**Kick-off: handling robot station**

Our customers are machine shops that buy standard stations from our catalogue and have no robot engineers. They lift castings between conveyors and machines by hand and want to stop. We will offer a six-axis handling robot with a gripper, on its own pedestal and platform, ready to anchor to a concrete floor.

**What it must do**
- Carry 25 kg at the tool flange, gripper included, over its whole reach. Workpieces weigh up to 17 kg.
- Grip castings from inside, in a rectangular opening 200 to 220 mm long, at least 160 mm wide and 120 mm deep.
- With the tool pointing down, bring the fingertips to 750 to 1,100 mm above the floor, anywhere from 0.8 to 1.4 m from the turning axis.
- Serve machines all round, with no dead angle.
- Turn every joint at 210°/s or more.
- Return to a taught point within ±0.1 mm.
- Hold its position and its workpiece if power or air fails.

**Limits**
- Floor space for the standing equipment: 2.1 x 2.6 m.
- Total mass: 1,000 kg at most, for the customers' forklifts.
- Coolant mist and dust: the arm is to be IP54.

**What it meets**
- Our control cabinet gives 3 x 200 V servo power, 24 V, 5 V for encoders and air at 0.6 MPa.
- The tool flange follows ISO 9409-1-50-4-M6, so that customers can fit other grippers.
- Operators need a tray beside the robot for sample parts up to 250 mm square, 600 to 850 mm above the floor, and a junction box there for the cell's sensors.

**Business**
We plan 300 stations a year. Factory cost should stay below €30,000 without the cabinet. Processes and suppliers are open.

# The design

**What the load asks**

The worst case is 25 kg in the middle of the gripper's pads, 325 mm beyond the wrist centre, with the arm stretched out level. The shoulder then feels 25 x 9.81 x 1.90 m = 466 Nm from the payload. With the arm's own weight I estimate 1,140 Nm.

**1. Link lengths follow from the pick heights**

With the tool down, the wrist centre stands 382 mm above the fingertips, so it works 1,132 to 1,482 mm above the floor. A pedestal puts the shoulder at 1,020 mm. A shoulder near the floor would spend reach on height. The lower arm is 760 mm long. The forearm runs 795 mm forward on a line 200 mm above the elbow. At the upper pick height the wrist still reaches 1,660 mm from the turning axis.

**2. A spring relieves the shoulder**

A 3 kW motor through a 141:1 cycloidal reducer gives 1,135 Nm, which the weight alone would use up. There are three ways out:
- A larger motor and reducer cost more and end the sharing of one motor type between axes 1 and 2.
- A counterweight giving 150 Nm on a 0.3 m tail weighs about 50 kg, which axis 1 must swing too.
- A coil spring in two telescoping tubes costs little. I take this.

Its pins lie 100 mm below the shoulder and 470 mm up the arm. With the arm level, the spring is compressed 161 mm: 9.6 N/mm x 161 = 1,550 N, on a lever of 98 mm, or 152 Nm. About 990 Nm remains for the drive.

**3. Drives, axis by axis**

| Axis | Weight asks | Rated | Speed |
|---|---|---|---|
| 1 swing | none | 930 Nm | 210°/s |
| 2 shoulder | 990 Nm (estimate) | 1,135 Nm | 210°/s |
| 3 elbow | 440 Nm (estimate) | 534 Nm | 265°/s |
| 4 roll | 91 Nm (80 from payload) | 98 Nm | 420°/s |
| 5 bend | 91 Nm (80 from payload) | 113 Nm | 420°/s |
| 6 twist | none with a centred load | 39 Nm | 885°/s |

The speed target decides the winding of the large motor: 5,000 rpm / 141 = 35.5 rpm, or 213°/s. Cycloidal units carry axes 1 to 4, because they combine low backlash with their own main bearings. Axis 5 has a strain-wave unit and axis 6 a planetary one. Every motor has a brake and an absolute encoder.

**4. A full circle needs a stop that moves**

A fixed stop loses about 20°: lug and bumper together take 32 mm to either side at a radius of 178 mm. So the lug on the turntable pushes a dog 78 mm along a slot before both stop. The axis covers ±180°.

**5. Heavy iron low, light metal far out**

- Base and turntable are grey iron.
- The shoulder and the lower arm are ductile iron. The lower arm is a cored box with 8 mm walls. In aluminium it would need about 2.4 times the wall for the same stiffness.
- Elbow housing, forearm and wrist are A356, since their mass loads every joint behind them.
- The turning base is two castings, so that a three-axis mill reaches the swing motor's seat.

**6. Wrist motors stay in the forearm**

On the wrist they would move 4.4 kg to the end of the arm. They lie crosswise in the forearm, and each drives through a toothed belt in one prong of the fork. Mitre gears pass the twist drive round the corner. Bending therefore also turns the twist train, and the controller corrects for it: 5,840 + 84 rpm stays under the motor's 6,000.

**7. One pilot centres each joint**

A pilot and two pins in round holes would fight each other. On axes 1 to 3 the pins stand in radial slots. On axes 4 and 5 a single diamond pin clocks the joint. The screws' friction carries the drive torque.

**8. The gripper pushes outward**

Two air cylinders of 40 mm bore each give 1,257 mm² x 0.6 MPa x 0.85 = 640 N. At a friction of 0.6, the pads hold 2 x 640 x 0.6 = 768 N against a 17 kg casting's 167 N. That is dry. Coolant can lower the friction to 0.2, or 256 N, while a swing at 210°/s and 1.4 m adds 17 x 1.4 x 3.67² = 320 N sideways, enough to throw the casting. So the pads are nitrile rubber, as oil in the coolant would swell natural rubber, and each has four grooves 1.5 mm deep along its finger. Coolant drains down them, and the ribs between stand across a sideways throw. The pads must still prove their grip wet, in an emergency stop from full speed with the arm stretched out. There, at 2.05 m, swing and weight together ask 498 N even before braking, or a friction of 0.39. If the wet pads give less, cylinders, links and joints must grow, at 0.2 to a bore of at least 63 mm, within the gripper's 8 kg. The pads' outer faces travel from 184 to 234 mm apart, and the fingers are 140 mm wide over all. Two racks and a pinion keep the jaws in step. A bistable valve and pilot-operated check valves hold the grip.

Each link between rod and jaw takes 640 N x 106 mm = 68 Nm. Across its three screw holes that is 50 MPa.

**9. Cables twist over length**

Nine lines run in a loop inside the base and rise through a 57 mm tube on axis 1. With 0.83 m between clamps, 180° means 217°/m, for cable rated at 360°/m. Four motor leads climb beside the balancer in a conduit. The tool cable runs outside it. Leads for the wrist pass the roll axis in a 29 mm liner and lie in an open coil beyond it.

**10. The stand must stay under the forklift's limit**

A concrete plinth of the platform's outline would weigh about 530 kg, some 290 kg more than the welded one, and break the 1,000 kg limit. So platform and pedestal are plates on hollow sections. A wider deck below takes six M10 floor anchors, whose load in an emergency stop is still to be calculated. The post carries tray and junction box.

**Making, at 300 a year**

- Sand castings, mostly with 2° draft and 3 mm of machining stock. Die-casting tools would not pay back at this volume.
- Laser- or plasma-cut plate and sawn sections, drilled in jigs and welded.
- Turned hubs, caps and flanges. Spur gears are hobbed and case-hardened.
- Bought: motors, reducers, belts, pulleys, mitre gears, bearings, seals, rail, cylinders, valves and connectors.

**Assembly and service**

1. Weld deck, platform, pedestal and post.
2. Join turntable, reducer 1 and base. Lay the harness from below, then bolt the unit to the pedestal.
3. Add the shoulder, its drive and the lower arm.
4. Close the balancer in a press and hold it with its tie screw. With the arm upright, both pins go in unloaded.
5. Add the elbow with axes 3 and 4, then the forearm with its wrist. Its root screws are reached along four sides.
6. Draw the leads through before the wrist motors fill their windows. Tension the belts on slotted plates, plug in, and close the covers.
7. Fit the gripper, the guard and the post, zero the axes and test the brakes.

The encoder battery comes out on its own cover at the base. Ten nipples serve the grease rooms.

**Check against the brief**

- *25 kg over the whole reach:* to be tested. On paper the drives carry the weight. What acceleration adds over a work cycle must be worked out against their rated torques. The suppliers must confirm the tilt ratings of every reducer but the fourth, and of the jaw carriages.
- *Opening 200 to 220 x 160 x 120 mm:* met, with 184 to 234 mm of travel, 140 mm of width and pads 115 mm long.
- *Pick heights from 0.8 to 1.4 m:* met, over the tray with samples up to 142 mm tall. At the four corners of this range the bend axis stands at 25 to 65°. The lowest pick decides the post's height: on a post 120 mm taller, the tray's rim would stand at 799 mm, 49 mm above that pick. On the post of 411 mm the rim is at 679 mm and the tray's floor at 608 mm. Above a taller sample the fingers must lift.
- *No dead angle:* met, ±180°.
- *210°/s:* met by the drives' speeds. Cycle times are to be tested.
- *±0.1 mm:* to be tested.
- *Holding on failure:* brakes and check valves are there. The shoulder's brake must hold 990 / 141 = 7.0 Nm, which its supplier must confirm. How long the air holds, and whether wet pads keep the casting through the stop, is to be tested.
- *Floor space:* met, 1,861 x 2,311 mm over the screw heads, without the fence.
- *Mass:* met by estimate, 820 kg without the fence.
- *IP54:* gaskets, lip seals and O-rings are there. To be tested.
- *Cabinet supply and tool flange:* met. Everything runs on 200 V, 24 V, 5 V and air at 0.6 MPa. The flange has four M6 threads on a 50 mm circle, a 31.5 mm pilot and a 6 mm dowel.
- *Tray:* met, 278 mm square inside, with its underside at 604 mm. The junction box is on the same post, with its middle 485 mm above the floor.
- *Cost:* not costed. Suppliers' quotes and factory hours must be added up before release. The spring, the shared large motor, the sand castings and the welded stand keep the cost down.

One trade-off I accept:
- The gripper's outside cable limits bend to -20 to 95° and twist to ±180°.

**Open points**

The station can't be released before the tests, sums and suppliers' answers named above are in, and these are settled:
- The end stops suit an overrun at reduced speed. From full speed, drives and brakes must stop the arm. The stops must be enlarged to do so too, with the full load. Even with drives and brakes sound, the arm can strike someone at the tray, so the station needs a fence beyond the arm's reach. Its gate must stay locked until the arm has stopped, and keep the drives cut while it is open.
- A hard emergency stop may dent the pin slots, and the axis is then zeroed again. The pressure on the slots has to be found, and the pins sized for it.
- Fence with a locking gate, which the model below doesn't have. The stretched arm brings the middle of the pads 2.05 m from the turning axis, so a fence beyond it is over 4.1 m across, more than the brief's floor space. Its openings for conveyors and machines have to be worked out. Does it count toward floor space, mass and price?
- The wet grip test of the ribbed pads, and larger cylinders if they fail it.
- Are any samples taller than 142 mm?

design.py (build123d, millimetres) builds the pieces and their assembly, and ends with product, the parts list, where each made piece names the folder of its shop programs. Its other words: bodies: what moves as one, the first standing still; joins: how the copies of a body hold; joints: a tree, each at 0 in the pose drawn; stops: copies that meet at the end of a range; loops: pins that close a linkage; couples: gears, screws, belts and cables; springs: their two ends; cables: drawn only; order: each copy with the way it comes from, and how far; show: about six seconds of the product at work; yearly: how many are made in a year; spec: the ratings, loads, sizes and flows of such a product; drives: what moves each axis; tools: tool points with their payload; unit: two parts of one bought reducer or screw. Part 1 of 6:

FILE: design.py
"""Six-axis handling robot of 25 kg payload with a spring balancer and a two-jaw gripper, on a pedestal and platform.

Link frames have X forward, Y to the robot's left and Z up. The axes are S (swing), L (shoulder), U (elbow),
R (roll), B (bend) and T (twist).
"""

import math
from bisect import bisect
from functools import cache
from itertools import accumulate
from typing import NamedTuple

from build123d import *


# ---------------------------------------------------------------- axes
SHOULDER_X, SHOULDER_Z = 150, 505  # axis L, ahead of axis S and above the mounting face
ARM = 760  # axis L to axis U
OFFSET = 200  # axis U to axis R
FOREARM = 795  # axis U to the wrist centre
WRIST = 100  # wrist centre to the tool face
SWING, TILT, BEND, TWIST = -133, 14, 76, 43
RANGES = {"S": (-180, 180), "L": (-105, 155), "U": (-160, 86), "R": (-200, 200), "B": (-150, 150), "T": (-455, 455)}

# ---------------------------------------------------------------- floor deck, platform, pedestal, post
DECK_X, DECK_Y, DECK_W, DECK_L = 160, -564, 1850, 2300
DECK_TUBE, DECK_WALL, DECK_BAR, DECK_SHEET, STRIP = 40, 4, 12, 4.76, 6
ANCHOR_X, ANCHOR_HOLE = 830, 20  # floor anchors, from the deck's middle, and the holes over their heads
DECK_TOP = DECK_TUBE + DECK_SHEET
JOIST_PITCH, STRIP_H, SIDE_PITCH, END_PITCH = 375, 45, 360, 420  # the last two: screws in the edge strips
PLATFORM_Y, PLATFORM_W, PLATFORM_L, PLATFORM_R = -525, 1000, 1750, 300
BEAM_H, BEAM_W, BEAM_WALL, PLATFORM_PLATE = 120, 60, 4, 12.7
BEAM_X, BEAM_L = 380, 1400  # long beams, from the platform's middle
CROSS_Y = (-1150, -680, -145, 145)  # cross beams
SKIRT_T, SKIRT_H, SKIRT_IN = 2.66, 112, 4
PLATFORM_TOP = DECK_TOP + BEAM_H + PLATFORM_PLATE
FOOT_T, TOP_T, LEG, LEG_WALL, LEG_H, PANEL_T = 15.88, 25, 100, 5, 297, 4.76
LEG_X, LEG_Y = (-225, 135), 130
FOOT_X, FOOT_W, FOOT_L, FOOT_R = -45, 490, 404, 30
FOOT_BOLT_X, FOOT_BOLT_Y, DRIVER_HOLE = (-150, -80, -10, 60), 184, 20  # the last: in the top plate, over each screw
TOP_X, TOP_W, TOP_L = -75, 540, 414
MOUNT = PLATFORM_TOP + FOOT_T + LEG_H + TOP_T  # the robot's mounting face
GUARD_T, GUARD_R, GUARD_H, GUARD_RETURN = 1.9, 14, 185, 130
GUARD_SCREW_Y, GUARD_SCREW_BACK = (-150, 0, 150), 112
POST_X, POST_Y, POST_H, POST_WALL = -260, -462, 411, 5  # so high that the tray's rim stays under the lowest pick
POST_FOOT_W, POST_FOOT_L, POST_BOLT = 130, 200, (40, 78)
TRAY_X, TRAY_Y, TRAY, TRAY_H, TRAY_T, TRAY_R = -235, -530, 285, 75, 3.42, 4
JUNCTION = (70, 110, 135)  # deep, wide, high
JUNCTION_Y, JUNCTION_Z, GLAND_Y = -485, 485, 26

# ---------------------------------------------------------------- base and axis S
BASE_FOOT, BASE_FOOT_T, BASE_BOLT, BASE_H = 340, 26, 140, 222
BASE_R, BASE_WALL, BASE_DECK = 160, 10, 168
BOX_X, BOX_W = -225, 236  # connector box; right-angle plugs have 115 between it and the guard
PLATE_Z, PLATE_W, PLATE_H, PLATE_T, GASKET_T = 114, 212, 196, 4.76, 1.5  # connector plate
PLATE_WINDOW = (PLATE_W - 42, PLATE_H - 36)
SOCKET_Y, SOCKET_Z, AIR_Z = 46, 42, 66
SHELLS = {"Signal": (41, 50.8, 39.7), "Power": (52, 63.5, 49.2)}  # MIL-DTL-5015 shells 28 and 36: body, flange, screw pitch
BOARD_W, BOARD_H, BOARD_T, BOARD_Z, BOARD_HOLES, SPACER_L = 140, 64, 1.6, -40, ((-64, 0, 64), (-26, 26)), 12
HATCH, HATCH_RIM, HATCH_PITCH = (BOARD_W + 6, BOARD_H + 6), 12, 70  # the board comes out through the plate, on a cover of its own
SERVICE_LOOP = (-166, -190)  # its leads hang down here, and come up again there
S_OUT = 188  # output face of the reducer
TABLE_LOW, TABLE_PLATE, TABLE_ROOM, TABLE_SKIN, TABLE_TOP, TABLE_R = 236, 272, 296, 307, 312, 152
TABLE_FRONT, TABLE_SIDE = 150, -181  # its front, and the face for the balancer's bracket
S_MODULE, S_PINION, S_WHEEL, S_GEAR_Z, S_GEAR_W = 2, 26, 84, 268, 16
S_MOTOR_ANGLE = 130
TUBE_D, TUBE_BORE, TUBE_FLANGE, TUBE_FLANGE_T, TUBE_TOP = 65, 57, 90, 5, 311  # cable tube
CLAMP_D, CLAMP_T, CLAMP_EAR, CLAMP_TURN, CLAMP_X, CLAMP_POST = 78, 12, 50, 40, -120, 60  # harness clamps: one over the tube, one hung from the base's roof
BUNDLE_R, BEND_RATIO = 19, 3.25  # the nine lines of the harness lie on this circle; no bend of a cable is tighter than so many diameters
LOOP_R, LOOP_Z, LOOP_BEND, LOOP_ANGLES, LOOP_RISE = 131, 32, 62, range(236, 497, 65), 125  # the harness's loop in the base, by its corners; the last lies on axis S
POWER_D, SIGNAL_D, HYBRID_D = 12, 7, 9  # cables of motors S and L, and of the three small motors
PLUG_D, PLUG_L, PLUG_THREAD = 18, 30, (14, 1, 6)  # plug of a small motor's cable; its thread's diameter, pitch and length
DOG_R, DOG_ANGLE, DOG_TRAVEL, DOG_FOOT, DOG_FOOT_T = 178, 10, 39, 36, 6  # sliding stop of S; its travel is to either side
STOP_PLATE, STOP_PLATE_T, STOP_PLATE_X, STOP_ROOF = (72, 156), 19, -188, 200  # the last: underside of the base's roof below the plate
S_LUG_R, S_LUG_LOW = 14, 245
BUMPER_D = 36  # polyurethane sleeves on the stops of S and U
ZERO_R, ZERO_ANGLE, ZERO_PIN, NOTCH = 140, 235, 10, 8  # at zero a pin drops through the turntable into the base; on L, U, B and T a key of this width lies in two notches

# ---------------------------------------------------------------- shoulder, lower arm, balancer
SHOULDER_R, SHOULDER_RIM, SHOULDER_END, SHOULDER_PARTING, SHOULDER_FLANK = 120, -57, 34, 12, (-10, 27)
SHOULDER_FOOT_T, SHOULDER_FOOT_Y, SHOULDER_GRIP = 23, 98, 20
RIB_EDGE, TOE_BACK = 14, 6  # the rib's edges are rounded and the foot's front leans back, to clear the lower arm while it presses a buffer
FLANK_X, FLANK_COVE, RIB_COVE = (60, 126), 12, 6  # the flank stands on the foot's whole length, and it and the rib meet the foot in coves
SHOULDER_SCREW_X, SHOULDER_SCREW_Y = (64, 94, 124), (-82, 52)  # beside the drum, where a driver comes straight down
L_OUT, L_MOTOR = -64, 19  # output face of the reducer and flange of the motor
HUB_R, HUB_Y, HEAD_R, HEAD_Y = 111, -99, 97, -110  # the arm's two ends, and their outer faces
PILOT = 4  # depth of a carrier's seat
ARM_WALL, ARM_HOLLOW, ARM_COVE = 8, (150, 650), 6.35  # the beam's wall, both ends of its hollow, and the radius at the foot of its step
ARM_WINDOWS = ((230, 40), (600, 30))  # the core is held by these: height and diameter
# along the arm; behind and in front of its middle; its two sides; fullness. Stretched out, it gives the tool 125 N/mm sideways, and a swing at peak torque asks 70 MPa of it.
ARM_ROWS = [(60, -90, 90, -94, -63, 5, 0), (112, -98, 84, -98, -48, 5, 0), (168, -76, 70, -95, -17, 5, 0), (260, -70, 70, -94, -14, 5, 0),
            (380, -66, 66, -93, -17, 5, 0), (440, -63, 64, -97, -24, 5, 0), (500, -60, 64, -114, -50, 6, 0), (565, -58, 66, -122, -65, 6, 0),
            (620, -58, 72, -121, -65, 6, 0), (670, -62, 80, -114, -65, 5, 0), (725, -76, 84, -104, -67, 4, 0)]
BALANCER_Y, BALANCER_LOW, BALANCER_HIGH = -142, -100, 470  # its plane, and its pins from axis L
EYE_W, EYE_NECK, EYE_SHANK = 20, 44, 66  # rod end: ball width, pin to cap, pin to tip
OUTER_D, OUTER_WALL, OUTER_L, INNER_D, INNER_WALL, INNER_L = 82, 3, 270, 72, 2.5, 260
CAP_T, CAP_SPIGOT, CAP_BOSS, CAP_BOSS_L, BUSH_L, RING_L, RING_SPIGOT = 8, 4, 42, 14, 45, 10, 14
SPRING_D, SPRING_WIRE, SPRING_COILS, SPRING_FREE = 63, 8, 26, 530  # 9.6 N/mm
MANDREL_WALL, PLUG_T, TIE_L, TIE_THREAD, TIE_BOSS_L = 4, 4, 220, 18, 34  # the tube inside the spring, and the screw that ties the two cans
BRACKET_T, BRACKET_X, BRACKET_Z = 15.88, (28, 63, 98), 290
STAY_T, CONDUIT_OUT, LEAD_OUT, SADDLE_Z = 6.35, 66, 104, 205  # conduit and tool cable stand out from the balancer's axis
CONDUIT_D, LEAD_D, CONDUIT_HOLE, LEAD_HOLE = 34.5, 12, 40, 17  # corrugated conduit NW 29: the leads of motors U, R, B and T fill 46 % of its bore
HOLDER_Y, HOLDER, HOLDER_PITCH, HOLDER_FOOT = -122, (44, 24), 58, 6  # where it begins on the turntable; the holder's side and length
CHANNEL_Y, CHANNEL, CHANNEL_R, CHANNEL_FLOOR = -145, (80, 90), 8, 300  # the holder stands in this, so that the balancer passes over it
GLAND_M, GLAND_PITCH, GLAND_WALL, GLAND_THREAD, GLAND_FLATS, GLAND_L = 40, 1.5, 7, 13, 46, 32  # where the conduit ends in the harness box

# ---------------------------------------------------------------- elbow and axis R
ELBOW_R, ELBOW_RIM, ELBOW_END = 99, -65, 34
U_OUT, U_MOTOR = -72, 16
BARREL_R, BARREL_REAR, BARREL_FRONT, NECK_X, COLLAR_R, COLLAR_X = 62, -20, 162, 97, 77, (125, 135)
NECK_REAR, NECK_Y, NECK_STEP = BARREL_REAR - 2, 44, (26, 72)  # the neck stands under both walls of the barrel, to their rear end; its step (Y, Z) clears motor U
R_MOTOR, BULKHEAD, R_ROOM_W, R_ROOM, R_GEAR_ROOM, R_SEAT_L, R_SEAT_COVE = 93, 15, 78, (108, 240), 96, 32, 6.35
R_MODULE, R_PINION, R_WHEEL, R_GEAR_X, R_GEAR_W = 1.5, 20, 58, 113, 13
STOP_R, STOP_ANGLE, STOP_D, STOP_L, STOP_SPIGOT = 120, 145, 24, 20, (18, 5)
LUG_R, LUG_D, LUG_ANGLES = 104, 26, (-40.5, 44.5)
COVER_DEPTH, COVER_FLANGE, COVER_WALL = 56, 8, 4
HARNESS_X, HARNESS_Z, HARNESS_W, HARNESS_H, HARNESS_Y, HARNESS_DEPTH, HARNESS_WALL, LID_T = 75, 192, 90, 114, -64, 110, 5, 3.42
HUB_T, ROOT_D, ROOT_T, ROOT_PCD, ROOT_SPIGOT, ROOT_COLLAR = 20, 168, 14, 148, 96, 58
ROOT_ANGLES = [a + b for a in (0, 90, 180, 270) for b in (-14, 14)]  # here a straight driver passes the whole forearm
ROOT_WASHER = (6.4, 17, 3)  # DIN 7349: a screw's 15.5 kN press the casting with 80 MPa
R_ZERO, ROOT_PIN = 78, 6  # at zero a pin goes through root and hub into the elbow, at this radius
LINER_D, LINER_BORE, LINER_START, LINER_SEAL = 32, 29, 88, (42, 7)

# ---------------------------------------------------------------- forearm and wrist
FORK, SIDE, THROAT, THROAT_WALL, FOREARM_WALL = 46, 61, 675, 20, 5.5  # half the fork's gap, and the faces for the covers
# along the forearm; below and above; its two sides; fullness
FOREARM_ROWS = [(218, -54, 54, -54, 54, 2, 0), (270, -48, 48, -48, 48, 2, 0), (330, -44, 44, -44, 44, 2, 0), (375, -45, 45, -46, 45, 2.4, 0),
                (420, -54, 54, -55, 54, 4, 0), (480, -63, 63, -59, 59, 6, 0), (560, -63, 63, -59, 59, 6, 0), (630, -63, 63, -59, 59, 6, 0),
                (700, -63, 63, -59, 59, 6, 0)]
BELT_PITCH, BELT_W = 5, 10  # T5
BELTS = {1: (150, 40, 40), -1: (100, 25, 30)}  # B on the left and T on the right: teeth of the belt, of the motor's pulley and of the other
PRONG_TAIL, PRONG_BACK = {1: 61, -1: 55}, 18  # radius round motor B, and how far behind the motor its centre lies
PRONG_R = {1: 61, -1: 47}  # the first is enlarged to take the flange of a stock reducer
SIDE_COVER, SIDE_EDGE = {1: 48, -1: 26}, {1: 12, -1: 7}  # a cover's depth, and the radius of its edge; the first is deepened for the same reducer
SIDE_WALL, SIDE_SCREW_X, SIDE_GASKET = 3.5, range(502, 767, 66), 5  # the last: width of a cover's gasket
MOTOR_PLATE_T, MOTOR_Y, MOTOR_SHIFT = 4, {1: 70, -1: 47}, 2  # a plate's flange; the motor's face in its boss; the travel that tightens a belt, to either side
MOTOR_PLATE, MOTOR_SLOT, MOTOR_WINDOW = {1: (120, 92), -1: (98, 70)}, {1: (52, 22), -1: (40, 13)}, {1: (86, 83), -1: (66, 66)}
PULLEY_Y, PULLEY_L, PULLEY_SEAT, PULLEY_BORE, PULLEY_KEY = {1: 89, -1: 64}, 14, 11, 12, 4  # its inner face and its length; the bore of a driven one
LEAD_Z = -47  # where the tool lead leaves the forearm, in the fork's throat
COIL_X, COIL_R, COIL_PITCH = (222, 432), 28, 120  # the three leads lie in an open coil in the forearm's neck
COIL_EASE, COIL_FLARE = 42, 140  # it begins to wind this far before its start, and widens over this length
CLIP_X, CLIP_Z, CLIP_D, CLIP_TAB = 653, 40, 12, 12  # clip on the lead of motor T, under the bend cover
B_OUT, B_FACE, B_WALL = 36, 38, 29
B_RING, B_SEAL = (41, 3.04), 40  # steel ring under the screws of reducer B's output, and bore of the O-ring round them
WRIST_R, WRIST_LEFT, WRIST_BORE, WRIST_BACK, NOSE_R, NOSE = 42, -36, 42, -43, 44, 72
SEAT_D, SEAT_L, SEAT_PCD, SEAT_SPIGOT, SEAT_LIP = 60, 25, 50, 7, 1.4  # bearing seat on the wrist's right side
SEAT_GROOVE, IDLER_IN = (38.9, 1.6, 3.15), 3  # groove of its O-ring: diameter, land and width; how far its first bearing stands into the wrist
SEAT_FLOAT = 0.6  # reducer B alone locates the wrist: the far bearing slides on its seat, this far short of the lip
BEVEL_MODULE, BEVEL_TEETH, BEVEL_BACK, BEVEL_FACE, BEVEL_BORE, BEVEL_SEAT = 1.5, 24, 31, 8, 10, 13
T_OUT, T_STEP, T_NECK, SHIM = 88, 35, 52, 0.5  # output face of reducer T; where its body narrows, and to what; shims behind the bevel gears
TOOL_D, TOOL_PCD, TOOL_PILOT, TOOL_DOWEL = 63, 50, 31.5, 6  # ISO 9409-1-50-4-M6
GUIDE = (36, 66, 24)  # cable guide on the wrist's back: high, wide, long
GUIDE_PITCH, GUIDE_EYE, GUIDE_BORE, GUIDE_MOUTH = 46, 20, 18, 4  # its eye lets the tool lead's boot pass, and is rounded at both mouths

# ---------------------------------------------------------------- gripper
ADAPTER_H = 42
GRIP_L, GRIP_W, GRIP_H, GRIP_WALL = 290, 80, 40, 5
RAIL_L, RAIL_PITCH, CARRIAGE_H, CARRIAGE_HOLES = 280, 60, 30, (36, 32)  # profile rail, size 20
JAW_X, JAW_T, JAW_W, JAW_ARM, JAW_END, JAW_GROOVE = 103, 20, 48, 30, 175, 2
FINGER, FINGER_L, FINGER_Y, PAD_T, PAD_L, PAD_R = 20, 152, 60, 4, 115, 3
PAD_GROOVE, PAD_GROOVES = 1.5, (-6, -2, 2, 6)  # width and depth of the grooves between a pad's ribs, and their places across it
LINK_T, LINK_W, STROKE = 20, 40, 25  # the grip's 68 N m ask 50 MPa of a link, across its screws
JOINT_D, JOINT_L, JOINT_FLANGE, JOINT_PITCH = 21, 25, 6, 36  # floating joint between link and piston rod
CYLINDER, CYLINDER_L, CYLINDER_X = 52, 78, 62  # its side, length and inner end
RACK_MODULE, RACK_PINION, RACK_W, RACK_H, RACK_TIP, RACK_GAPS, PINION_PIN = 1, 18, 16, 6.8, -9, range(-2, 12), 8  # they couple the jaws inside the beam
VALVE_X, VALVE = 85, (96, 18, 28)

# ---------------------------------------------------------------- founding
DRAFT, ROOF, STOCK = 2, 1.1, 3  # degrees on walls, and on wide faces; machining stock
MOTOR_SCREW_L = 20  # on motors S, L and U
TIGHT = 0.02  # a bearing's seat is this much under its outer ring, N7


class Servo(NamedTuple):
    """An AC servo with brake and absolute encoder, to its flange standard. The shaft's collar stands proud of the pilot, so that a hub runs clear."""
    name: str
    side: float
    pilot: float
    pilot_h: float
    pcd: float
    m: int
    flange: float
    length: float
    shaft: float
    shaft_l: float
    collar: float
    key: int
    end_m: int
    kg: float


class Reducer(NamedTuple):
    """A reducer with its own output bearing. Heights count from the output face toward the input."""
    name: str
    ratio: float
    flange_d: float
    flange: tuple
    pcd: float
    n: int
    m: int
    body: float
    length: float
    out_d: float
    out_pcd: float
    out_n: int
    out_m: int
    bore: float
    kg: float


FITTED = "24 V brake, absolute encoder, thermal protector"
LARGE = Servo(f"AC servo motor 130 frame, high-speed winding, 3 kW, 9.5 N m, 5000 rpm at most, 200 V 18 A, {FITTED}", 130, 110, 5, 145, 8, 12, 152, 22, 44, 8, 6, 6, 8.6)
MEDIUM = Servo(f"AC servo motor 90 frame, 1.5 kW, 4.8 N m, 6000 rpm at most, 200 V 10 A, {FITTED}", 90, 80, 3, 100, 6, 9, 134, 16, 28, 5, 5, 5, 4.3)
ROLL_SERVO = Servo(f"AC servo motor 60 frame, 600 W, 1.91 N m, 6000 rpm at most, 200 V 4.5 A, {FITTED}", 60, 50, 3, 70, 4, 6, 161, 14, 30, 5, 5, 5, 2.2)
BEND_SERVO = Servo(f"AC servo motor 80 frame, 750 W, 2.39 N m, 6000 rpm at most, 200 V 4.4 A, {FITTED}", 80, 70, 3, 90, 6, 8, 129, 19, 35, 5, 6, 6, 2.9)
TWIST_SERVO = Servo(f"AC servo motor 60 frame, 400 W, 1.27 N m, 6000 rpm at most, 200 V 2.8 A, {FITTED}", 60, 50, 3, 70, 4, 6, 120, 14, 30, 5, 5, 5, 1.5)
WRIST_MOTORS = {1: BEND_SERVO, -1: TWIST_SERVO}
S_RV = Reducer("cycloidal reducer, hollow two-stage unit, 36.75 to 1, 1176 N m", 36.75, 250, (26, 48), 230, 16, 8, 196, 70, 164, 126, 9, 10, 70, 19.5)
L_RV = Reducer("cycloidal reducer, two-stage unit with input gear, 141 to 1, 1225 N m", 141, 220, (18, 38), 202, 16, 8, 182, 62, 156, 120, 9, 10, 42, 12.5)
U_RV = Reducer("cycloidal reducer, two-stage unit with input gear, 131 to 1, 600 N m", 131, 182, (18, 36), 167, 12, 6, 150, 66, 128, 98, 9, 8, 34, 8.6)
R_RV = Reducer("cycloidal reducer, hollow two-stage unit, 27 to 1, 98 N m, main bearings for 686 N m of tilt (1372 at peak)", 27, 147, (16, 28), 135, 12, 6, 122, 52, 100, 76, 9, 8, 36, 4.6)
B_HD = Reducer("strain wave reducer, high-torque unit 25 with input shaft, 52 long, 80 to 1, 113 N m on average, 178 at peak", 80, 107, (20, 30), 97, 10, 4, 86, 52, 64, 30, 8, 6, 0, 1.7)
T_PG = Reducer("planetary reducer, low-backlash flange unit 20 with input shaft, 33 to 1, 39 N m, 6000 rpm at most", 33, 88, (8, 16), 78, 8, 4, 68, 43, 58, 43, 8, 4, 0, 1.1)
HOLLOW = {S_RV: (42, 102), R_RV: (26, 62)}  # a hollow unit's input gear: its radius, and the diameter of its bearing

# ================================================================ geometry helpers
X, Y, Z = Vector(1, 0, 0), Vector(0, 1, 0), Vector(0, 0, 1)
UP = (Align.CENTER, Align.CENTER, Align.MIN)
PITCH = {3: 0.5, 4: 0.7, 5: 0.8, 6: 1, 8: 1.25, 10: 1.5, 12: 1.75, 16: 2}
CORE = {3: 2.5, 4: 3.3, 5: 4.2, 6: 5, 8: 6.8, 10: 8.5, 12: 10.2, 16: 14}
CLEAR = {3: 3.4, 4: 4.5, 5: 5.5, 6: 6.6, 8: 9, 10: 11, 12: 13.5, 16: 17.5}
HEAD = {3: 5.5, 4: 7, 5: 8.5, 6: 10, 8: 13, 10: 16, 12: 18, 16: 24}
SINK = {3: 6.5, 4: 8, 5: 10, 6: 11, 8: 15, 10: 18, 12: 20, 16: 34}
KEY = {3: 2.5, 4: 3, 5: 4, 6: 5, 8: 6, 10: 8, 12: 10, 16: 14}
KEY_HUB = {3: 1.4, 4: 1.8, 5: 2.3, 6: 2.8}  # DIN 6885: depth of a hub's keyway


def sin(degrees):
    return math.sin(math.radians(degrees))


def cos(degrees):
    return math.cos(math.radians(degrees))


def tan(degrees):
    return math.tan(math.radians(degrees))


def across(way):
    """The two axes that lie across a way, in the order X, Y, Z."""
    return [a for a in (X, Y, Z) if abs(a.dot(way)) < 0.5]


def facing(at, way):
    return Plane(origin=at, x_dir=across(way)[0], z_dir=way)


def ring(at, way, pcd, angles, start=0):
    """Points on a bolt circle: so many at even steps, or at the angles given."""
    u, v = across(way)
    angles = [k * 360 / angles for k in range(angles)] if isinstance(angles, int) else angles
    return [Vector(at) + (u * cos(start + a) + v * sin(start + a)) * (pcd / 2) for a in angles]


def grid(at, way, us, vs):
    u, v = across(way)
    return [Vector(at) + u * a + v * b for a in us for b in vs]


def both(size):
    return (-size, size)


def shifted(points, by):
    return [p + by for p in points]


def spun(profile, at=(0, 0, 0), way=Z):
    """A solid of revolution from (radius, height) corners."""
    with BuildPart() as solid:
        with BuildSketch(Plane(origin=at, x_dir=across(way)[0], z_dir=across(way)[0].cross(way))):
            Polygon(*profile, align=None)
        revolve(axis=Axis(at, way))
    return solid.part


def cone(at, way, r, length, draft=DRAFT):
    return spun([(0, 0), (r, 0), (r - length * tan(draft), length), (0, length)], at, way)


def hull(circles):
    """A face wrapped round circles (u, v, radius), which are listed anticlockwise."""
    touches = []
    for (u0, v0, r0), (u1, v1, r1) in zip(circles, circles[1:] + circles[:1]):
        angle = math.atan2(v1 - v0, u1 - u0) - math.acos((r0 - r1) / math.hypot(u1 - u0, v1 - v0))
        touches.append((angle, Vector(u0 + r0 * math.cos(angle), v0 + r0 * math.sin(angle)), Vector(u1 + r1 * math.cos(angle), v1 + r1 * math.sin(angle))))
    edges = []
    for (a0, _, start), (a1, end, onward), (u, v, r) in zip(touches[-1:] + touches[:-1], touches, circles):
        middle = a0 + (a1 - a0) % math.tau / 2
        edges += [Edge.make_three_point_arc(start, (u + r * math.cos(middle), v + r * math.sin(middle)), end), Edge.make_line(end, onward)]
    return Face(Wire(edges))


def drafted(circles, at, way, length, draft=DRAFT):
    """The hull of circles, drawn along a way with draft; a negative draft widens it."""
    u, v = across(way)
    plane, shrink = Plane(origin=at, x_dir=u, z_dir=u.cross(v)), length * tan(draft)
    ends = [plane * hull(circles), Pos(way * length) * (plane * hull([(a, b, r - shrink) for a, b, r in circles]))]
    return Solid.make_loft([end.outer_wire() for end in ends], ruled=True)


def parted(circles, at, pull, below, above, draft=DRAFT):
    """The hull of circles, drafted both ways from the parting."""
    return drafted(circles, at, -pull, below, draft).fuse(drafted(circles, at, pull, above, draft))


def roofed(profile, at, way, pull, low, high):
    """A solid of revolution whose end faces fall away from the parting, for draft; at its rim they lie at low and high."""
    r = max(radius for radius, _ in profile)
    ridge = r * tan(ROOF)
    with BuildPart() as slab:
        add(spun(profile, at, way))
        with BuildSketch(Plane(origin=at, x_dir=way, z_dir=way.cross(pull))):
            Polygon((low - ridge, 0), (low + ridge, -2 * r), (high - ridge, -2 * r), (high + ridge, 0), (high - ridge, 2 * r), (low + ridge, 2 * r), align=None)
        extrude(amount=2 * r, both=True, mode=Mode.INTERSECT)
    return slab.part


def drum(r, at, way, pull, low, high):
    return roofed([(0, low - 5), (r, low - 5), (r, high + 5), (0, high + 5)], at, way, pull, low, high)


def corners(w, h, r, u=0, v=0):
    """The corner circles of a rounded rectangle."""
    return [(u + a * (w / 2 - r), v + b * (h / 2 - r), r) for a, b in ((1, -1), (1, 1), (-1, 1), (-1, -1))]


def hollow_edges(shape):
    """The edges at which two faces make an inside corner."""
    sides = {}
    for face in shape.faces():
        for edge in face.edges():
            sides.setdefault(edge, []).append(face.normal_at(edge @ 0.5))
    return [edge for edge, (a, *b) in sides.items() if b and a.dot(b[0]) < 0.96 and shape.solid().is_inside(edge @ 0.5 + (a - b[0]).normalized() * 0.15)]


def section(x, y0, y1, z0, z1, n, mid, slope):
    """The outline across X at x, a superellipse of fullness n whose halves lean in from the parting at mid."""
    y, half, edges = (y0 + y1) / 2, (y1 - y0) / 2, []
    for high in (z1 - mid, z0 - mid):
        lean = min(slope * abs(high), 0.6 * half)
        turns = [k * math.pi / 400 for k in range(401)]
        rise = [abs(math.sin(t)) ** (2 / n) if 0 < k < 400 else 0 for k, t in enumerate(turns)]
        fine = [Vector(x, y + (half - lean * r) * math.copysign(abs(math.cos(t)) ** (2 / n), math.cos(t)), mid + high * r) for t, r in zip(turns, rise)]
        run = [0, *accumulate((b - a).length for a, b in zip(fine, fine[1:]))]
        spots = [(bisect(run, s := run[-1] * k / 12) - 1, s) for k in range(1, 12)]
        points = [fine[0], *(fine[i] + (fine[i + 1] - fine[i]) * ((s - run[i]) / (run[i + 1] - run[i])) for i, s in spots), fine[-1]]
        ways = [Vector(0, -lean, way * high).normalized() * (run[-1] / 12) for way in (1, -1)]
        edges.append(Edge.make_spline(points, ways, parameters=list(range(13)), scale=False))
    return Wire(edges)


def even(rows):
    """Rows at even steps, on curves that pass through the given ones and never overshoot them."""
    steps = [math.hypot(b[0] - a[0], max(abs(v - u) for u, v in zip(a[1:5], b[1:5]))) for a, b in zip(rows, rows[1:])]
    rates = [[(v - u) / h for u, v in zip(a, b)] for a, b, h in zip(rows, rows[1:], steps)]
    slopes = [rates[0], *([2 * p * q / (p + q) if p * q > 0 else 0 for p, q in zip(a, b)] for a, b in zip(rates, rates[1:])), rates[-1]]
    out, count = [], min(max(round(sum(steps) / 20), 16), 32)
    for i in range(count):
        s, k = i * sum(steps) / (count - 1), 0
        while k < len(steps) - 1 and s > steps[k]:
            s, k = s - steps[k], k + 1
        t, h = s / steps[k], steps[k]
        out.append([(1 + 2 * t) * (1 - t) ** 2 * a + t * (1 - t) ** 2 * h * p + t * t * (3 - 2 * t) * b + t * t * (t - 1) * h * q
                    for a, b, p, q in zip(rows[k], rows[k + 1], slopes[k], slopes[k + 1])])
    return out


def body(rows, at):
    """A smooth solid along X through rows (x, y0, y1, z0, z1, n, mid), drafted along Z."""
    return Solid.make_loft([at * section(*row, tan(DRAFT)) for row in even(rows)])


def teeth(module, count, backlash):
    """An involute spur gear of 20 degrees, with a tooth on X."""
    pitch = module * count / 2
    base, tip, root = pitch * cos(20), pitch + module, pitch - 1.25 * module
    involute = lambda r: math.tan(a := math.acos(min(base / r, 1))) - a
    half = lambda r: (math.pi * module / 2 - backlash) / 2 / pitch + involute(pitch) - involute(r)
    point = lambda r, a: Vector(r * math.cos(a), r * math.sin(a))
    radii = [root + (tip - root) * k / 4 for k in range(5)]
    edges = []
    for k in range(count):
        a, step = k * math.tau / count, math.tau / count
        rising, falling = [point(r, a - half(r)) for r in radii], [point(r, a + half(r)) for r in radii[::-1]]
        edges += [Edge.make_spline(rising), Edge.make_three_point_arc(rising[-1], point(tip, a), falling[0]), Edge.make_spline(falling),
                  Edge.make_three_point_arc(falling[-1], point(root, a + step / 2), point(root, a + step - half(root)))]
    return Face(Wire(edges))


# ================================================================ machined features; each has the way that its face looks
class Skim(NamedTuple):
    """A face that is milled flat all over."""
    at: Vector
    way: Vector
    size: tuple

    def cut(self):
        with Locations(facing(self.at, self.way)):
            Box(*self.size, 5 * STOCK, align=UP, mode=Mode.SUBTRACT)


class Recess(NamedTuple):
    """A round pocket or bore below at. lead: the chamfer at its mouth; fit: it is a seat, H7; cove: the radius round its floor."""
    at: Vector
    way: Vector
    d: float
    depth: float
    lead: float = 0
    fit: bool = False
    cove: float = 0

    def cut(self):
        r = self.d / 2
        mouth = [(r, -self.lead), (r + self.lead, 0)] if self.lead else [(r, 0)]
        room = spun([(0, -self.depth), (r, -self.depth), *mouth, (0, 0)], self.at, self.way)
        if self.cove:
            room = room.fillet(self.cove, room.faces().sort_by(Axis(self.at, self.way))[0].edges())
        add(room, mode=Mode.SUBTRACT)


class Lead(NamedTuple):
    """A chamfer at the mouth of a bore that is cut from the other side."""
    at: Vector
    way: Vector
    d: float
    lead: float

    def cut(self):
        Recess(self.at, self.way, self.d, 2 * self.lead, self.lead).cut()


class Mouth(NamedTuple):
    """The rounded mouth of a bore."""
    at: Vector
    way: Vector
    d: float
    r: float

    def cut(self):
        rim = Solid.make_torus(self.d / 2 + self.r, self.r, facing(self.at - self.way * self.r, self.way))
        add(cone(self.at, -self.way, self.d / 2 + self.r, self.r, 0).cut(rim), mode=Mode.SUBTRACT)


class Window(NamedTuple):
    """A pocket or opening with rounded corners below at."""
    at: Vector
    way: Vector
    size: tuple
    r: float
    depth: float

    def cut(self):
        extrude(facing(self.at, self.way) * hull(corners(*self.size, self.r)), self.depth, dir=-self.way, mode=Mode.SUBTRACT)


class BackFace(NamedTuple):
    """The far side of a flange, faced from its rim in to d."""
    at: Vector
    way: Vector
    rim: float
    d: float
    depth: float

    def cut(self):
        inner, outer, far = self.d / 2, self.rim / 2 + 1, -self.depth - 2 * STOCK
        add(spun([(inner, far), (outer, far), (outer, -self.depth), (inner, -self.depth)], self.at, self.way), mode=Mode.SUBTRACT)


class Keyway(NamedTuple):
    """A slot with round ends, such as the seat of a key to DIN 6885. It lies along the later of the two axes across its way, unless another is given."""
    at: Vector
    way: Vector
    length: float
    width: float
    depth: float
    along: Vector = None

    @property
    def heading(self):
        return self.along or across(self.way)[1]

    def cut(self):
        plane = Plane(origin=self.at, x_dir=self.heading, z_dir=self.way)
        extrude(plane * hull([(u, 0, self.width / 2) for u in both((self.length - self.width) / 2)]), self.depth, dir=-self.way, mode=Mode.SUBTRACT)


class Holes(NamedTuple):
    """Drilled holes. kind: through, flat (a counterbore or spot face) or reamed."""
    points: list
    way: Vector
    d: float
    depth: float
    kind: str = "through"

    def cut(self):
        with Locations(*[facing(p, self.way) for p in self.points]):
            Cylinder(self.d / 2, self.depth, align=(Align.CENTER, Align.CENTER, Align.MAX), mode=Mode.SUBTRACT)


class Taps(NamedTuple):
    """Tapped holes; a blind one is drilled three pitches deeper."""
    points: list
    way: Vector
    m: int
    depth: float
    through: bool = False

    def cut(self):
        Holes(self.points, self.way, self.m, self.depth).cut()
        if not self.through:
            Holes(self.points, self.way, CORE[self.m], self.depth + 3 * PITCH[self.m]).cut()


def sunk(points, way, m, sink, depth):
    """Counterbored holes for socket screws."""
    return [Holes(points, way, CLEAR[m], depth), Holes(points, way, SINK[m], sink, "flat")]


def machine(features):
    for feature in features:
        feature.cut()


def pierce(points, d):
    """Holes in a flat blank."""
    with Locations(*points):
        Circle(d / 2, mode=Mode.SUBTRACT)


def flat(blank, thickness):
    with BuildPart() as sheet:
        extrude(blank, thickness, dir=Z)
    return sheet.part


def case_ring(unit, at, way):
    return ring(at, way, unit.pcd, unit.n, 180 / unit.n)


def output_ring(unit, at, way):
    """A cycloidal unit has three groups of threads between its planet wheels."""
    return ring(at, way, unit.out_pcd, [a + b for a in (90, 210, 330) for b in (-22, 0, 22)] if unit.out_n == 9 else unit.out_n, 0 if unit.out_n == 9 else 22.5)


CARRIER_PIN, PIN_ANGLES = {S_RV: 10, L_RV: 10, U_RV: 8, R_RV: 6}, (199, 341)
SLOT_LONGER, SLOT_WIDER = 2, 0.15  # a link's slot is so much larger than its pin
DIAMOND_SHANK, DIAMOND_HEAD, DIAMOND_TIGHT = 7, 5, 0.02  # one diamond pin each beside the pilots of R and B; its shank is p6 in H7, so that it can't turn
DIAMOND_PLAY, DIAMOND_LAND, DIAMOND_FLANK = 0.05, 1.2, 30  # its head: play in the hole, width of its two lands, slant of its flats


def carrier_dowels(unit, at, way):
    """Holes for the pins, twice as long as thick, that clock a link to a cycloidal unit's carrier."""
    d = CARRIER_PIN[unit]
    return Holes(ring(at, way, unit.out_d - 1.8 * d, PIN_ANGLES), way, d, d + 1, "reamed")


def carrier_slots(unit, at, way):
    """The pilot alone centres a link, so the pins stand in slots that point at the axis. Their flanks share the torque of an emergency stop."""
    holes = carrier_dowels(unit, at, way)
    return [Keyway(p, way, holes.d + SLOT_LONGER, holes.d + SLOT_WIDER, holes.depth, (p - Vector(at)).normalized()) for p in holes.points]


# ================================================================ base
def base_outside():
    rise = BASE_H + 2 * STOCK
    with BuildPart() as base:
        add(cone((0, 0, -STOCK), Z, BASE_R, rise))
        reach = -BOX_X + 2 * STOCK - 0.2
        add(drafted(corners(reach, BOX_W + 4, 16, -reach / 2), (0, 0, -STOCK), Z, rise, 1.05))  # connector box
        add(drafted(corners(BASE_FOOT, BASE_FOOT, 30), (0, 0, -STOCK), Z, BASE_FOOT_T + STOCK + 2))  # foot
        fillet(hollow_edges(base.part), 5)
    return base.part


def base_well():
    return cone((0, 0, BASE_H + STOCK), -Z, S_RV.flange_d / 2, BASE_H - S_OUT - PILOT)


def base_room():
    """Open below for the harness."""
    inner, end = BOX_W - 2 * BASE_WALL, -BOX_X - BASE_WALL
    with BuildPart() as room:
        add(cone((0, 0, -STOCK), Z, BASE_R - BASE_WALL, BASE_DECK + STOCK - 2))
        add(drafted(corners(end, inner, 14, -end / 2), (0, 0, -STOCK), Z, BASE_DECK + STOCK - 2))
        add(drafted(corners(end - BASE_R + 8, inner, 14, -(end + BASE_R - 8) / 2), (0, 0, -STOCK), Z, STOP_ROOF + STOCK))
    return room.part


BASE_BOLTS = grid((0, 0, BASE_FOOT_T), Z, both(BASE_BOLT), both(BASE_BOLT))
BASE_DOWELS = grid((150, 0, 0), Z, (0,), both(98))
JACK_SCREWS = grid((0, 0, 0), Z, both(98), both(152))  # they lift the base off its dowels
BASE_PLUGS = Taps(ring((0, 0, BASE_DECK - 2), -Z, 216, 4, 45), -Z, 10, S_OUT + PILOT + 6 - BASE_DECK, True)  # they hold it on the mill, and are plugged
BASE_DRAINS = [Holes([Vector(0, side * (BASE_R - 6), S_OUT + PILOT + 5)], Y * side, 8, 30) for side in (1, -1)]  # the reducer's well drains outward
DOG = Vector(-DOG_R * cos(DOG_ANGLE), -DOG_R * sin(DOG_ANGLE), BASE_H)  # the middle of its travel, where the lug stands at 180 degrees
STOP_PLATE_SCREWS = grid((STOP_PLATE_X, DOG.Y, BASE_H), Z, both(20), both(66))
ZERO_HOLE = ring((0, 0, 0), Z, 2 * ZERO_R, 1, ZERO_ANGLE)
S_OUT_SCREWS = output_ring(S_RV, (0, 0, BASE_DECK), -Z)
PLATE_SCREWS = grid((BOX_X, 0, PLATE_Z), -X, both(PLATE_W / 2 - 10), (-PLATE_H / 2 + 12, 0, PLATE_H / 2 - 12))
BASE_EARTH, CLAMP_POSTS = Vector(-106, -80, BASE_DECK), grid((CLAMP_X, 0, BASE_DECK), Z, (0,), both(CLAMP_EAR))
BASE_CUTS = [
    Skim(Vector(-55, 0, 0), -Z, (460, BASE_FOOT + 6)),  # mounting face
    Holes(shifted(BASE_BOLTS, -Z * BASE_FOOT_T), -Z, CLEAR[16], BASE_FOOT_T + 2),
    Holes(BASE_DOWELS[:1], -Z, 12, BASE_FOOT_T + 2, "reamed"),
    Keyway(BASE_DOWELS[1], -Z, 15, 12.04, 12),  # a slot for the second dowel, so that their distance may stray
    Taps(JACK_SCREWS, -Z, 8, BASE_FOOT_T + 2, True),
    Holes(shifted(S_OUT_SCREWS, -Z * 4), -Z, SINK[10], 4, "flat"),
    Holes(shifted([BASE_EARTH, *CLAMP_POSTS], -Z * 4), -Z, SINK[10], 4, "flat"),
    Taps([BASE_EARTH], -Z, 4, 7),
    Taps(CLAMP_POSTS, -Z, 5, 10),
    Skim(Vector(-60, 0, BASE_H), Z, (440, 2 * BASE_R)),  # rim
    Recess(Vector(0, 0, BASE_H), Z, S_RV.flange_d + 6, BASE_H - S_OUT - PILOT),
    Recess(Vector(0, 0, S_OUT + PILOT), Z, S_RV.out_d, PILOT, 1, True),  # seat of the carrier
    Recess(Vector(0, 0, S_OUT), Z, TUBE_FLANGE, TUBE_FLANGE_T, 0.5, True),  # seat of the cable tube
    Recess(Vector(0, 0, S_OUT - TUBE_FLANGE_T), Z, TUBE_BORE + 3, S_OUT - BASE_DECK),
    Holes(shifted(S_OUT_SCREWS, Z * (S_OUT - BASE_DECK)), Z, CLEAR[10], S_OUT - BASE_DECK),
    *carrier_slots(S_RV, (0, 0, S_OUT), Z),
    Holes(shifted(ZERO_HOLE, Z * BASE_H), Z, ZERO_PIN, 12, "reamed"),
    Taps(STOP_PLATE_SCREWS, Z, 10, 14),
    Holes(shifted(BASE_BOLTS, Z * 4), Z, SINK[16], 4, "flat"),
    Skim(Vector(BOX_X, 0, BASE_H / 2), -X, (BOX_W + 10, BASE_H + 6)),  # face of the connector plate
    Window(Vector(BOX_X, 0, PLATE_Z), -X, PLATE_WINDOW, 12, BASE_WALL + 10),
    Taps(PLATE_SCREWS, -X, 5, 7),
]


def make_base():
    with BuildPart() as base:
        add(base_outside())
        add(base_well(), mode=Mode.SUBTRACT)
        add(base_room(), mode=Mode.SUBTRACT)
        machine([BASE_PLUGS, *BASE_DRAINS, *BASE_CUTS])
    return base.part


# ---------------------------------------------------------------- stop of axis S
# The turntable's lug takes the dog along to one end of its slot or the other, so that S turns a little more than once.
STOP_PLATE_TOP, STOP_PLATE_SINK = Vector(STOP_PLATE_X, DOG.Y, BASE_H + STOP_PLATE_T), 10.5
STOP_PLATE_CUTS = [
    Keyway(DOG, -Z, 2 * DOG_TRAVEL + DOG_FOOT + 1, DOG_FOOT + 1, DOG_FOOT_T + 0.3),  # room of the dog's foot
    Keyway(DOG + Z * STOP_PLATE_T, Z, 2 * DOG_TRAVEL + STOP_D, STOP_D + 0.4, STOP_PLATE_T - DOG_FOOT_T),
    *sunk(shifted(STOP_PLATE_SCREWS, Z * STOP_PLATE_T), Z, 10, STOP_PLATE_SINK, STOP_PLATE_T),
]


def stop_plate_outline():
    with BuildSketch(Plane.XY.offset(STOP_PLATE_TOP.Z)) as outline:
        with Locations((STOP_PLATE_X, DOG.Y)):
            RectangleRounded(*STOP_PLATE, 8)
    return outline.sketch


def make_stop_plate():
    with BuildPart() as plate:
        extrude(stop_plate_outline(), -STOP_PLATE_T)
        machine(STOP_PLATE_CUTS)
    return plate.part


BUMPER_Z = S_LUG_LOW - BASE_H
DOG_L = BUMPER_Z + STOP_L
STOP_DOG = [(0, 0), (DOG_FOOT / 2 - 0.5, 0), (DOG_FOOT / 2, 0.5), (DOG_FOOT / 2, DOG_FOOT_T), (STOP_D / 2, DOG_FOOT_T), (STOP_D / 2, DOG_L - 1), (STOP_D / 2 - 1, DOG_L), (0, DOG_L)]


def make_stop_dog():
    return spun(STOP_DOG)


# ================================================================ turntable
# The turning base is two castings, turntable and shoulder, so that a three-axis mill reaches the seat of motor S
S_CENTRES = S_MODULE * (S_PINION + S_WHEEL) / 2
S_MOTOR = Vector(S_CENTRES * cos(S_MOTOR_ANGLE), S_CENTRES * sin(S_MOTOR_ANGLE), TABLE_TOP)
TABLE_PLAN = [(TABLE_FRONT - 40, -90, 40), (TABLE_FRONT - 40, 80, 40), (S_MOTOR.X, S_MOTOR.Y, 94), (0, 0, TABLE_R + 5),
              (BRACKET_X[0], TABLE_SIDE + 14, 18), (BRACKET_X[-1], TABLE_SIDE + 14, 18)]


def turntable_outside():
    with BuildPart() as table:
        add(drafted(TABLE_PLAN, (0, 0, TABLE_SKIN), -Z, TABLE_SKIN - TABLE_PLATE))
        add(cone((0, 0, TABLE_SKIN), -Z, TABLE_R, TABLE_SKIN + STOCK - TABLE_LOW))
        pad = TABLE_TOP + STOCK - TABLE_SKIN  # pads of the shoulder, the motor, the seal and the buffer
        add(drafted(corners(100, 2 * SHOULDER_FOOT_Y + 4, 12, 97), (0, 0, TABLE_SKIN), Z, pad, 5))
        for at, r in ((S_MOTOR, 87), (Vector(), 56), (REAR_BUFFER, 23)):
            add(cone((at.X, at.Y, TABLE_SKIN), Z, r, pad, 5))
        fillet(hollow_edges(table.part), 3)
        add(drafted([(r * cos(DOG_ANGLE), r * sin(DOG_ANGLE), S_LUG_R + 2) for r in (TABLE_R - 24, DOG_R)], (0, 0, TABLE_SKIN), -Z, TABLE_SKIN - S_LUG_LOW))  # lug that meets the dog
    return table.part


def turntable_room():
    with BuildPart() as room:
        add(cone((0, 0, TABLE_LOW - STOCK), Z, S_RV.body / 2 - STOCK, TABLE_ROOM - TABLE_LOW + STOCK - 2))
        fillet(room.faces().sort_by(Axis.Z)[-1].edges(), 4)
    return room.part


S_CASE_SCREWS = case_ring(S_RV, (0, 0, TABLE_LOW), -Z)
S_MOTOR_SCREWS = ring(S_MOTOR, Z, LARGE.pcd, 4, S_MOTOR_ANGLE + 45)
SHOULDER_SCREWS = grid((0, 0, TABLE_TOP), Z, SHOULDER_SCREW_X, SHOULDER_SCREW_Y)
OVER_GEAR = [p for p in SHOULDER_SCREWS if math.hypot(p.X, p.Y) < S_RV.body / 2]
SHOULDER_DOWELS = [Vector(112, -40, TABLE_TOP), Vector(70, 84, TABLE_TOP)]
CLAMP_SCREWS = ring((0, 0, TABLE_TOP), Z, 2 * CLAMP_EAR, 2, CLAMP_TURN)
HOLDER_SCREWS = grid((0, HOLDER_Y, CHANNEL_FLOOR), Z, both(HOLDER_PITCH / 2), (0,))

BRACKET_SCREWS = [Vector(x, TABLE_SIDE, BRACKET_Z) for x in BRACKET_X]
BRACKET_DOWELS = [(a + b) / 2 for a, b in zip(BRACKET_SCREWS, BRACKET_SCREWS[1:])]  # they carry the spring's twist
REAR_BUFFER, FRONT_BUFFER = Vector(-116, -50, TABLE_TOP), Vector(TABLE_FRONT - 8, -50, BRACKET_Z - 2)
BUFFER_D, REAR_BUFFER_H, FRONT_BUFFER_H = 40, 40, 20
S_GREASE = ring((0, 0, TABLE_SKIN), Z, 150, (235, 290))
FRONT_TIE = Vector(122, -114, TABLE_SKIN)
TABLE_TIES = Holes([*ring((0, 0, TABLE_SKIN), Z, 276, (80, 184, 246)), FRONT_TIE], Z, 9, TABLE_SKIN + STOCK - TABLE_LOW)  # for clamping it on the mill
TURNTABLE_CUTS = [
    Skim(Vector(0, 0, TABLE_LOW), -Z, (2 * TABLE_R, 2 * TABLE_R)),  # face of the reducer
    Recess(Vector(0, 0, TABLE_LOW), -Z, S_RV.body, 24, 1, True),
    Taps(S_CASE_SCREWS, -Z, S_RV.m, 15),
    Holes(shifted(ZERO_HOLE, Z * TABLE_LOW), -Z, ZERO_PIN, 26, "reamed"),
    Skim(Vector(-5, 0, TABLE_TOP), Z, (330, 366)),  # top
    Recess(Vector(0, 0, TABLE_TOP), Z, 85, 10, 1, True),  # seat of the shaft seal, DIN 3760 65 x 85 x 10
    Recess(Vector(0, 0, TABLE_TOP - 10), Z, TUBE_D + 5, 10),
    Recess(S_MOTOR, Z, LARGE.pilot, LARGE.pilot_h + 1, 1, True),
    Recess(S_MOTOR - Z * (LARGE.pilot_h + 1), Z, 64, TABLE_TOP - S_GEAR_Z + 2),  # room of the pinion
    Window(Vector(0, CHANNEL_Y, TABLE_TOP), Z, CHANNEL, CHANNEL_R, TABLE_TOP - CHANNEL_FLOOR),  # channel of the conduit
    Taps(S_MOTOR_SCREWS, Z, LARGE.m, MOTOR_SCREW_L - LARGE.flange + 2),
    Taps([p for p in SHOULDER_SCREWS if p not in OVER_GEAR], Z, 12, 23),
    Taps(OVER_GEAR, Z, 12, TABLE_TOP - TABLE_ROOM + 2, True),
    Taps(CLAMP_SCREWS, Z, 5, 9),
    Taps(HOLDER_SCREWS, Z, 5, 9),
    Holes(shifted(ZERO_HOLE, Z * TABLE_SKIN), Z, ZERO_PIN + 1, TABLE_SKIN - TABLE_LOW - 24, "flat"),
    Holes(SHOULDER_DOWELS, Z, 10, 12, "reamed"),
    Taps([REAR_BUFFER], Z, 8, 12),
    Taps(S_GREASE, Z, 6, TABLE_SKIN - TABLE_ROOM + 2, True),
    Skim(Vector(BRACKET_X[1], TABLE_SIDE, BRACKET_Z), -Y, (130, 44)),  # face of the balancer's bracket
    Taps(BRACKET_SCREWS, -Y, 10, 18),
    Holes(BRACKET_DOWELS, -Y, 10, 15),
    Recess(FRONT_BUFFER + X * 14, X, BUFFER_D + 2, 14),  # seat of the front buffer
    Taps([FRONT_BUFFER], X, 8, 12),
]


def make_turntable():
    with BuildPart() as table:
        add(turntable_outside())
        add(turntable_room(), mode=Mode.SUBTRACT)
        machine([TABLE_TIES, *TURNTABLE_CUTS])
    return table.part


# ================================================================ shoulder
def on_l(y):
    return Vector(SHOULDER_X, y, SHOULDER_Z)


def shoulder_outside():
    low, parting = TABLE_TOP - 2 * STOCK + 0.5, Vector(0, SHOULDER_PARTING, 0)
    high = TABLE_TOP + SHOULDER_FOOT_T + 2
    flank = [*((x, low + 13, 12) for x in FLANK_X), (SHOULDER_X, SHOULDER_Z, SHOULDER_R - 14)]
    shell = cone(on_l(SHOULDER_PARTING), -Y, SHOULDER_R, SHOULDER_PARTING - SHOULDER_RIM + STOCK) + cone(on_l(SHOULDER_PARTING), Y, SHOULDER_R, SHOULDER_END - SHOULDER_PARTING)
    rib = drafted(corners(55, 130, RIB_EDGE + 4, 98, low + 68), (0, 0, 0), -Y, 54)
    rib = rib.fillet(RIB_EDGE, rib.faces().sort_by(Axis.Y)[0].edges())
    toe, (x, z, r), *heel = corners(98, high - low, 6, 99, (high + low) / 2)
    foot = parted([toe, (x - TOE_BACK, z, r), *heel], parting, Y, SHOULDER_FOOT_Y + SHOULDER_PARTING, SHOULDER_FOOT_Y - SHOULDER_PARTING, 1.2)
    with BuildPart() as ribbed_foot:
        add(foot)
        add(rib)
        fillet(ribbed_foot.edges(Select.NEW), RIB_COVE)
    with BuildPart() as shoulder:
        add(cone(on_l(SHOULDER_FLANK[1]), -Y, 2 * SHOULDER_R, 2 * SHOULDER_FOOT_Y, 0))  # flank: a slab that is coved to the foot, then trimmed to its outline
        add(foot)
        fillet(shoulder.edges(Select.NEW), FLANK_COVE)
        add(parted(flank, parting, Y, SHOULDER_PARTING - SHOULDER_FLANK[0], SHOULDER_FOOT_Y / 2), mode=Mode.INTERSECT)
        add(rib)  # rib under the drum
        fillet(shoulder.edges(Select.NEW), RIB_COVE)
        add(shell)  # drum
        fillet(shoulder.edges(Select.NEW), 5)
        add(ribbed_foot.part)
    return shoulder.part


def drum_room(unit, servo, centre, rim, out, motor, end, parting):
    """The cast hollow of a drum: steps for the reducer from one side and for the motor from the other."""
    flange, spigot, pilot, well = (unit.flange_d / 2 - 1, unit.body / 2 - STOCK, servo.pilot / 2 - STOCK - 1, motor_well(servo) / 2 - STOCK)
    seat, floor = out + unit.flange[1] - STOCK, out + unit.length
    steps = [(flange, rim - STOCK), (flange - 1.5, seat), (spigot, seat), (spigot - 1.5, floor), (pilot + 0.5, floor), (pilot, parting),
             (pilot + 0.8, motor + STOCK), (well - 1, motor + STOCK), (well, end)]
    return spun([(0, rim - STOCK), *steps, (0, end)], centre, Y)


def motor_well(servo):
    return servo.pcd + 4 * servo.m + 6


def drum_cuts(unit, servo, centre, rim, out, motor, end, r):
    at = lambda y: Vector(centre) + Y * y
    seat, floor = out + unit.flange[1], out + unit.length + STOCK
    return [
        Recess(at(rim - 2 * STOCK), -Y, 2 * r + 1, 2 * STOCK),  # rim
        Recess(at(rim), -Y, unit.flange_d + 4, seat - rim),
        Recess(at(seat), -Y, unit.body, floor - seat, 1, True),  # seat of the reducer
        Recess(at(floor), -Y, servo.pilot, motor - floor + STOCK, 0, True),  # seat of the motor
        Taps(case_ring(unit, at(seat), -Y), -Y, unit.m, 2 * unit.m + 2),
        Recess(at(end), Y, motor_well(servo), end - motor),
        Lead(at(motor), Y, servo.pilot, 0.5),
        Taps(ring(at(motor), Y, servo.pcd, 4, 45), Y, servo.m, MOTOR_SCREW_L - servo.flange + 2),  # blind, as they lie outside the O-ring
        Taps(grease_ports(servo, at(motor)), Y, 6, motor - floor, True),
    ]


def grease_ports(servo, at):
    return ring(at, Y, servo.side + 24, (0, 270))


def shoulder_room():
    return drum_room(L_RV, LARGE, on_l(0), SHOULDER_RIM, L_OUT, L_MOTOR, SHOULDER_END, SHOULDER_PARTING)


SHOULDER_CUTS = [
    *drum_cuts(L_RV, LARGE, on_l(0), SHOULDER_RIM, L_OUT, L_MOTOR, SHOULDER_END, SHOULDER_R),
    Skim(Vector(99, 0, TABLE_TOP), -Z, (104, 2 * SHOULDER_FOOT_Y + 4)),  # foot
    Holes(SHOULDER_SCREWS, -Z, CLEAR[12], SHOULDER_FOOT_T + 5),
    *[Window(Vector(99, side * (SHOULDER_FOOT_Y + 1), TABLE_TOP + SHOULDER_GRIP + 16), Y * side, (126, 32), 10, SHOULDER_FOOT_Y + 13 - abs(y))
      for side, y in zip((-1, 1), SHOULDER_SCREW_Y)],  # seats of the screws
    Keyway(on_l(SHOULDER_RIM) - Z * (SHOULDER_R - 4), -Y, 20, NOTCH, 4),  # zero of L
    Holes(SHOULDER_DOWELS[:1], -Z, 10, 14, "reamed"),
    Keyway(SHOULDER_DOWELS[1], -Z, 10 + SLOT_LONGER, 10.04, 14, (SHOULDER_DOWELS[1] - SHOULDER_DOWELS[0]).normalized()),  # a slot for the second dowel, in line with the first
]


def make_shoulder():
    with BuildPart() as shoulder:
        add(shoulder_outside())
        add(shoulder_room(), mode=Mode.SUBTRACT)
        machine(SHOULDER_CUTS)
    return shoulder.part


# ================================================================ lower arm
ARM_PLANE = Plane(origin=(0, 0, 0), x_dir=Z, z_dir=-X)
ARM_BOSS = Vector(0, BALANCER_Y + EYE_W / 2, BALANCER_HIGH)
ARM_STOP = Vector(STOP_R * sin(STOP_ANGLE), U_OUT + PILOT, ARM + STOP_R * cos(STOP_ANGLE))
HUB_SEAT, HEAD_WELL = 16, 14  # the carriers' screws bear this far below the outer faces


def arm_rows(rows, wall=0):
    return [(z, y0 + wall, y1 - wall, -front + wall, -rear - wall, n, mid) for z, rear, front, y0, y1, n, mid in rows]


def arm_end(z, r, outer, inner):
    """A disc whose outer rim is rounded."""
    with BuildPart() as end:
        add(drum(r, (0, 0, z), Y, X, outer + r * tan(ROOF), inner))
        fillet([e for e in end.edges().filter_by(GeomType.ELLIPSE) if e.center().Y < (outer + inner) / 2], 10)
    return end.part


@cache
def lower_arm_outside():
    with BuildPart() as arm:
        add(body(arm_rows(ARM_ROWS), ARM_PLANE))
        add(spun([(0, -STOCK - 1), (22, -STOCK), (27, 36), (30, 52), (0, 52)], ARM_BOSS, Y))  # boss for the balancer
        fillet(arm.edges(Select.NEW), 8)
        add(arm_end(0, HUB_R, HUB_Y - 1, L_OUT + PILOT + 2))
        add(arm_end(ARM, HEAD_R, HEAD_Y - 1, U_OUT + PILOT + 2))
        add(parted(corners(30, STOP_D + 14, 8, ARM_STOP.Y - 9, ARM_STOP.Z), (0, 0, 0), X, 10, ARM_STOP.X + STOP_D / 2 + 5))  # pad of the stop
        Box(2 * HUB_R - 3, 400, 4 * ARM, mode=Mode.INTERSECT)  # two narrow flats for the vice
    return arm.part


def arm_windows():
    sides = lambda z: min(ARM_ROWS, key=lambda row: abs(row[0] - z))[3:5]
    return [cone((0, sum(sides(z)) / 2, z), Y, d / 2, 90, 0) for z, d in ARM_WINDOWS]


@cache
def lower_arm_room():
    """The hollow of the beam, and the windows by which its core is held."""
    rows = [row for row in even(ARM_ROWS) if ARM_HOLLOW[0] < row[0] < ARM_HOLLOW[1]]
    with BuildPart() as room:
        add(body(arm_rows(rows, ARM_WALL), ARM_PLANE))
        add(arm_windows())
    return room.part


L_OUT_SCREWS = output_ring(L_RV, (0, HUB_Y + HUB_SEAT, 0), -Y)
U_OUT_SCREWS = output_ring(U_RV, (0, HEAD_Y + HEAD_WELL, ARM), -Y)
LOWER_ARM_CUTS = [
    Recess(Vector(0, L_OUT + PILOT + 30, 0), Y, 2 * SHOULDER_R + 8, 30, cove=ARM_COVE),  # room for the shoulder's drum
    Recess(Vector(0, L_OUT + PILOT, 0), Y, L_RV.out_d, PILOT, 1, True),
    Recess(Vector(0, U_OUT + PILOT + 12, ARM), Y, 2 * STOP_R + BUMPER_D + 6, 12),  # room for the elbow's drum
    Recess(Vector(0, U_OUT + PILOT, ARM), Y, U_RV.out_d, PILOT, 1, True),
    Holes(output_ring(L_RV, (0, L_OUT, 0), Y), Y, CLEAR[L_RV.out_m], L_OUT - HUB_Y),
    Holes(output_ring(U_RV, (0, U_OUT, ARM), Y), Y, CLEAR[U_RV.out_m], U_OUT - HEAD_Y),
    *carrier_slots(L_RV, (0, L_OUT, 0), Y),
    *carrier_slots(U_RV, (0, U_OUT, ARM), Y),
    Recess(ARM_STOP, Y, *STOP_SPIGOT, 0.5, True),  # seat of the stop sleeve
    Taps([ARM_STOP - Y * STOP_SPIGOT[1]], Y, 10, 18),
    Keyway(Vector(0, L_OUT + PILOT, 4 - HUB_R), Y, 20, NOTCH, 4),  # zeros of L and U
    Keyway(Vector(0, U_OUT + PILOT, ARM + HEAD_R - 2), Y, 20, NOTCH, 4),
    Holes(shifted(L_OUT_SCREWS, -Y * (HUB_SEAT + 2)), -Y, SINK[L_RV.out_m], HUB_SEAT + 2, "flat"),
    Recess(Vector(0, HEAD_Y - 2, ARM), -Y, U_RV.out_pcd + 30, HEAD_WELL + 2),
    Skim(ARM_BOSS, -Y, (48, 48)),
    Taps([ARM_BOSS], -Y, 16, 28),
]
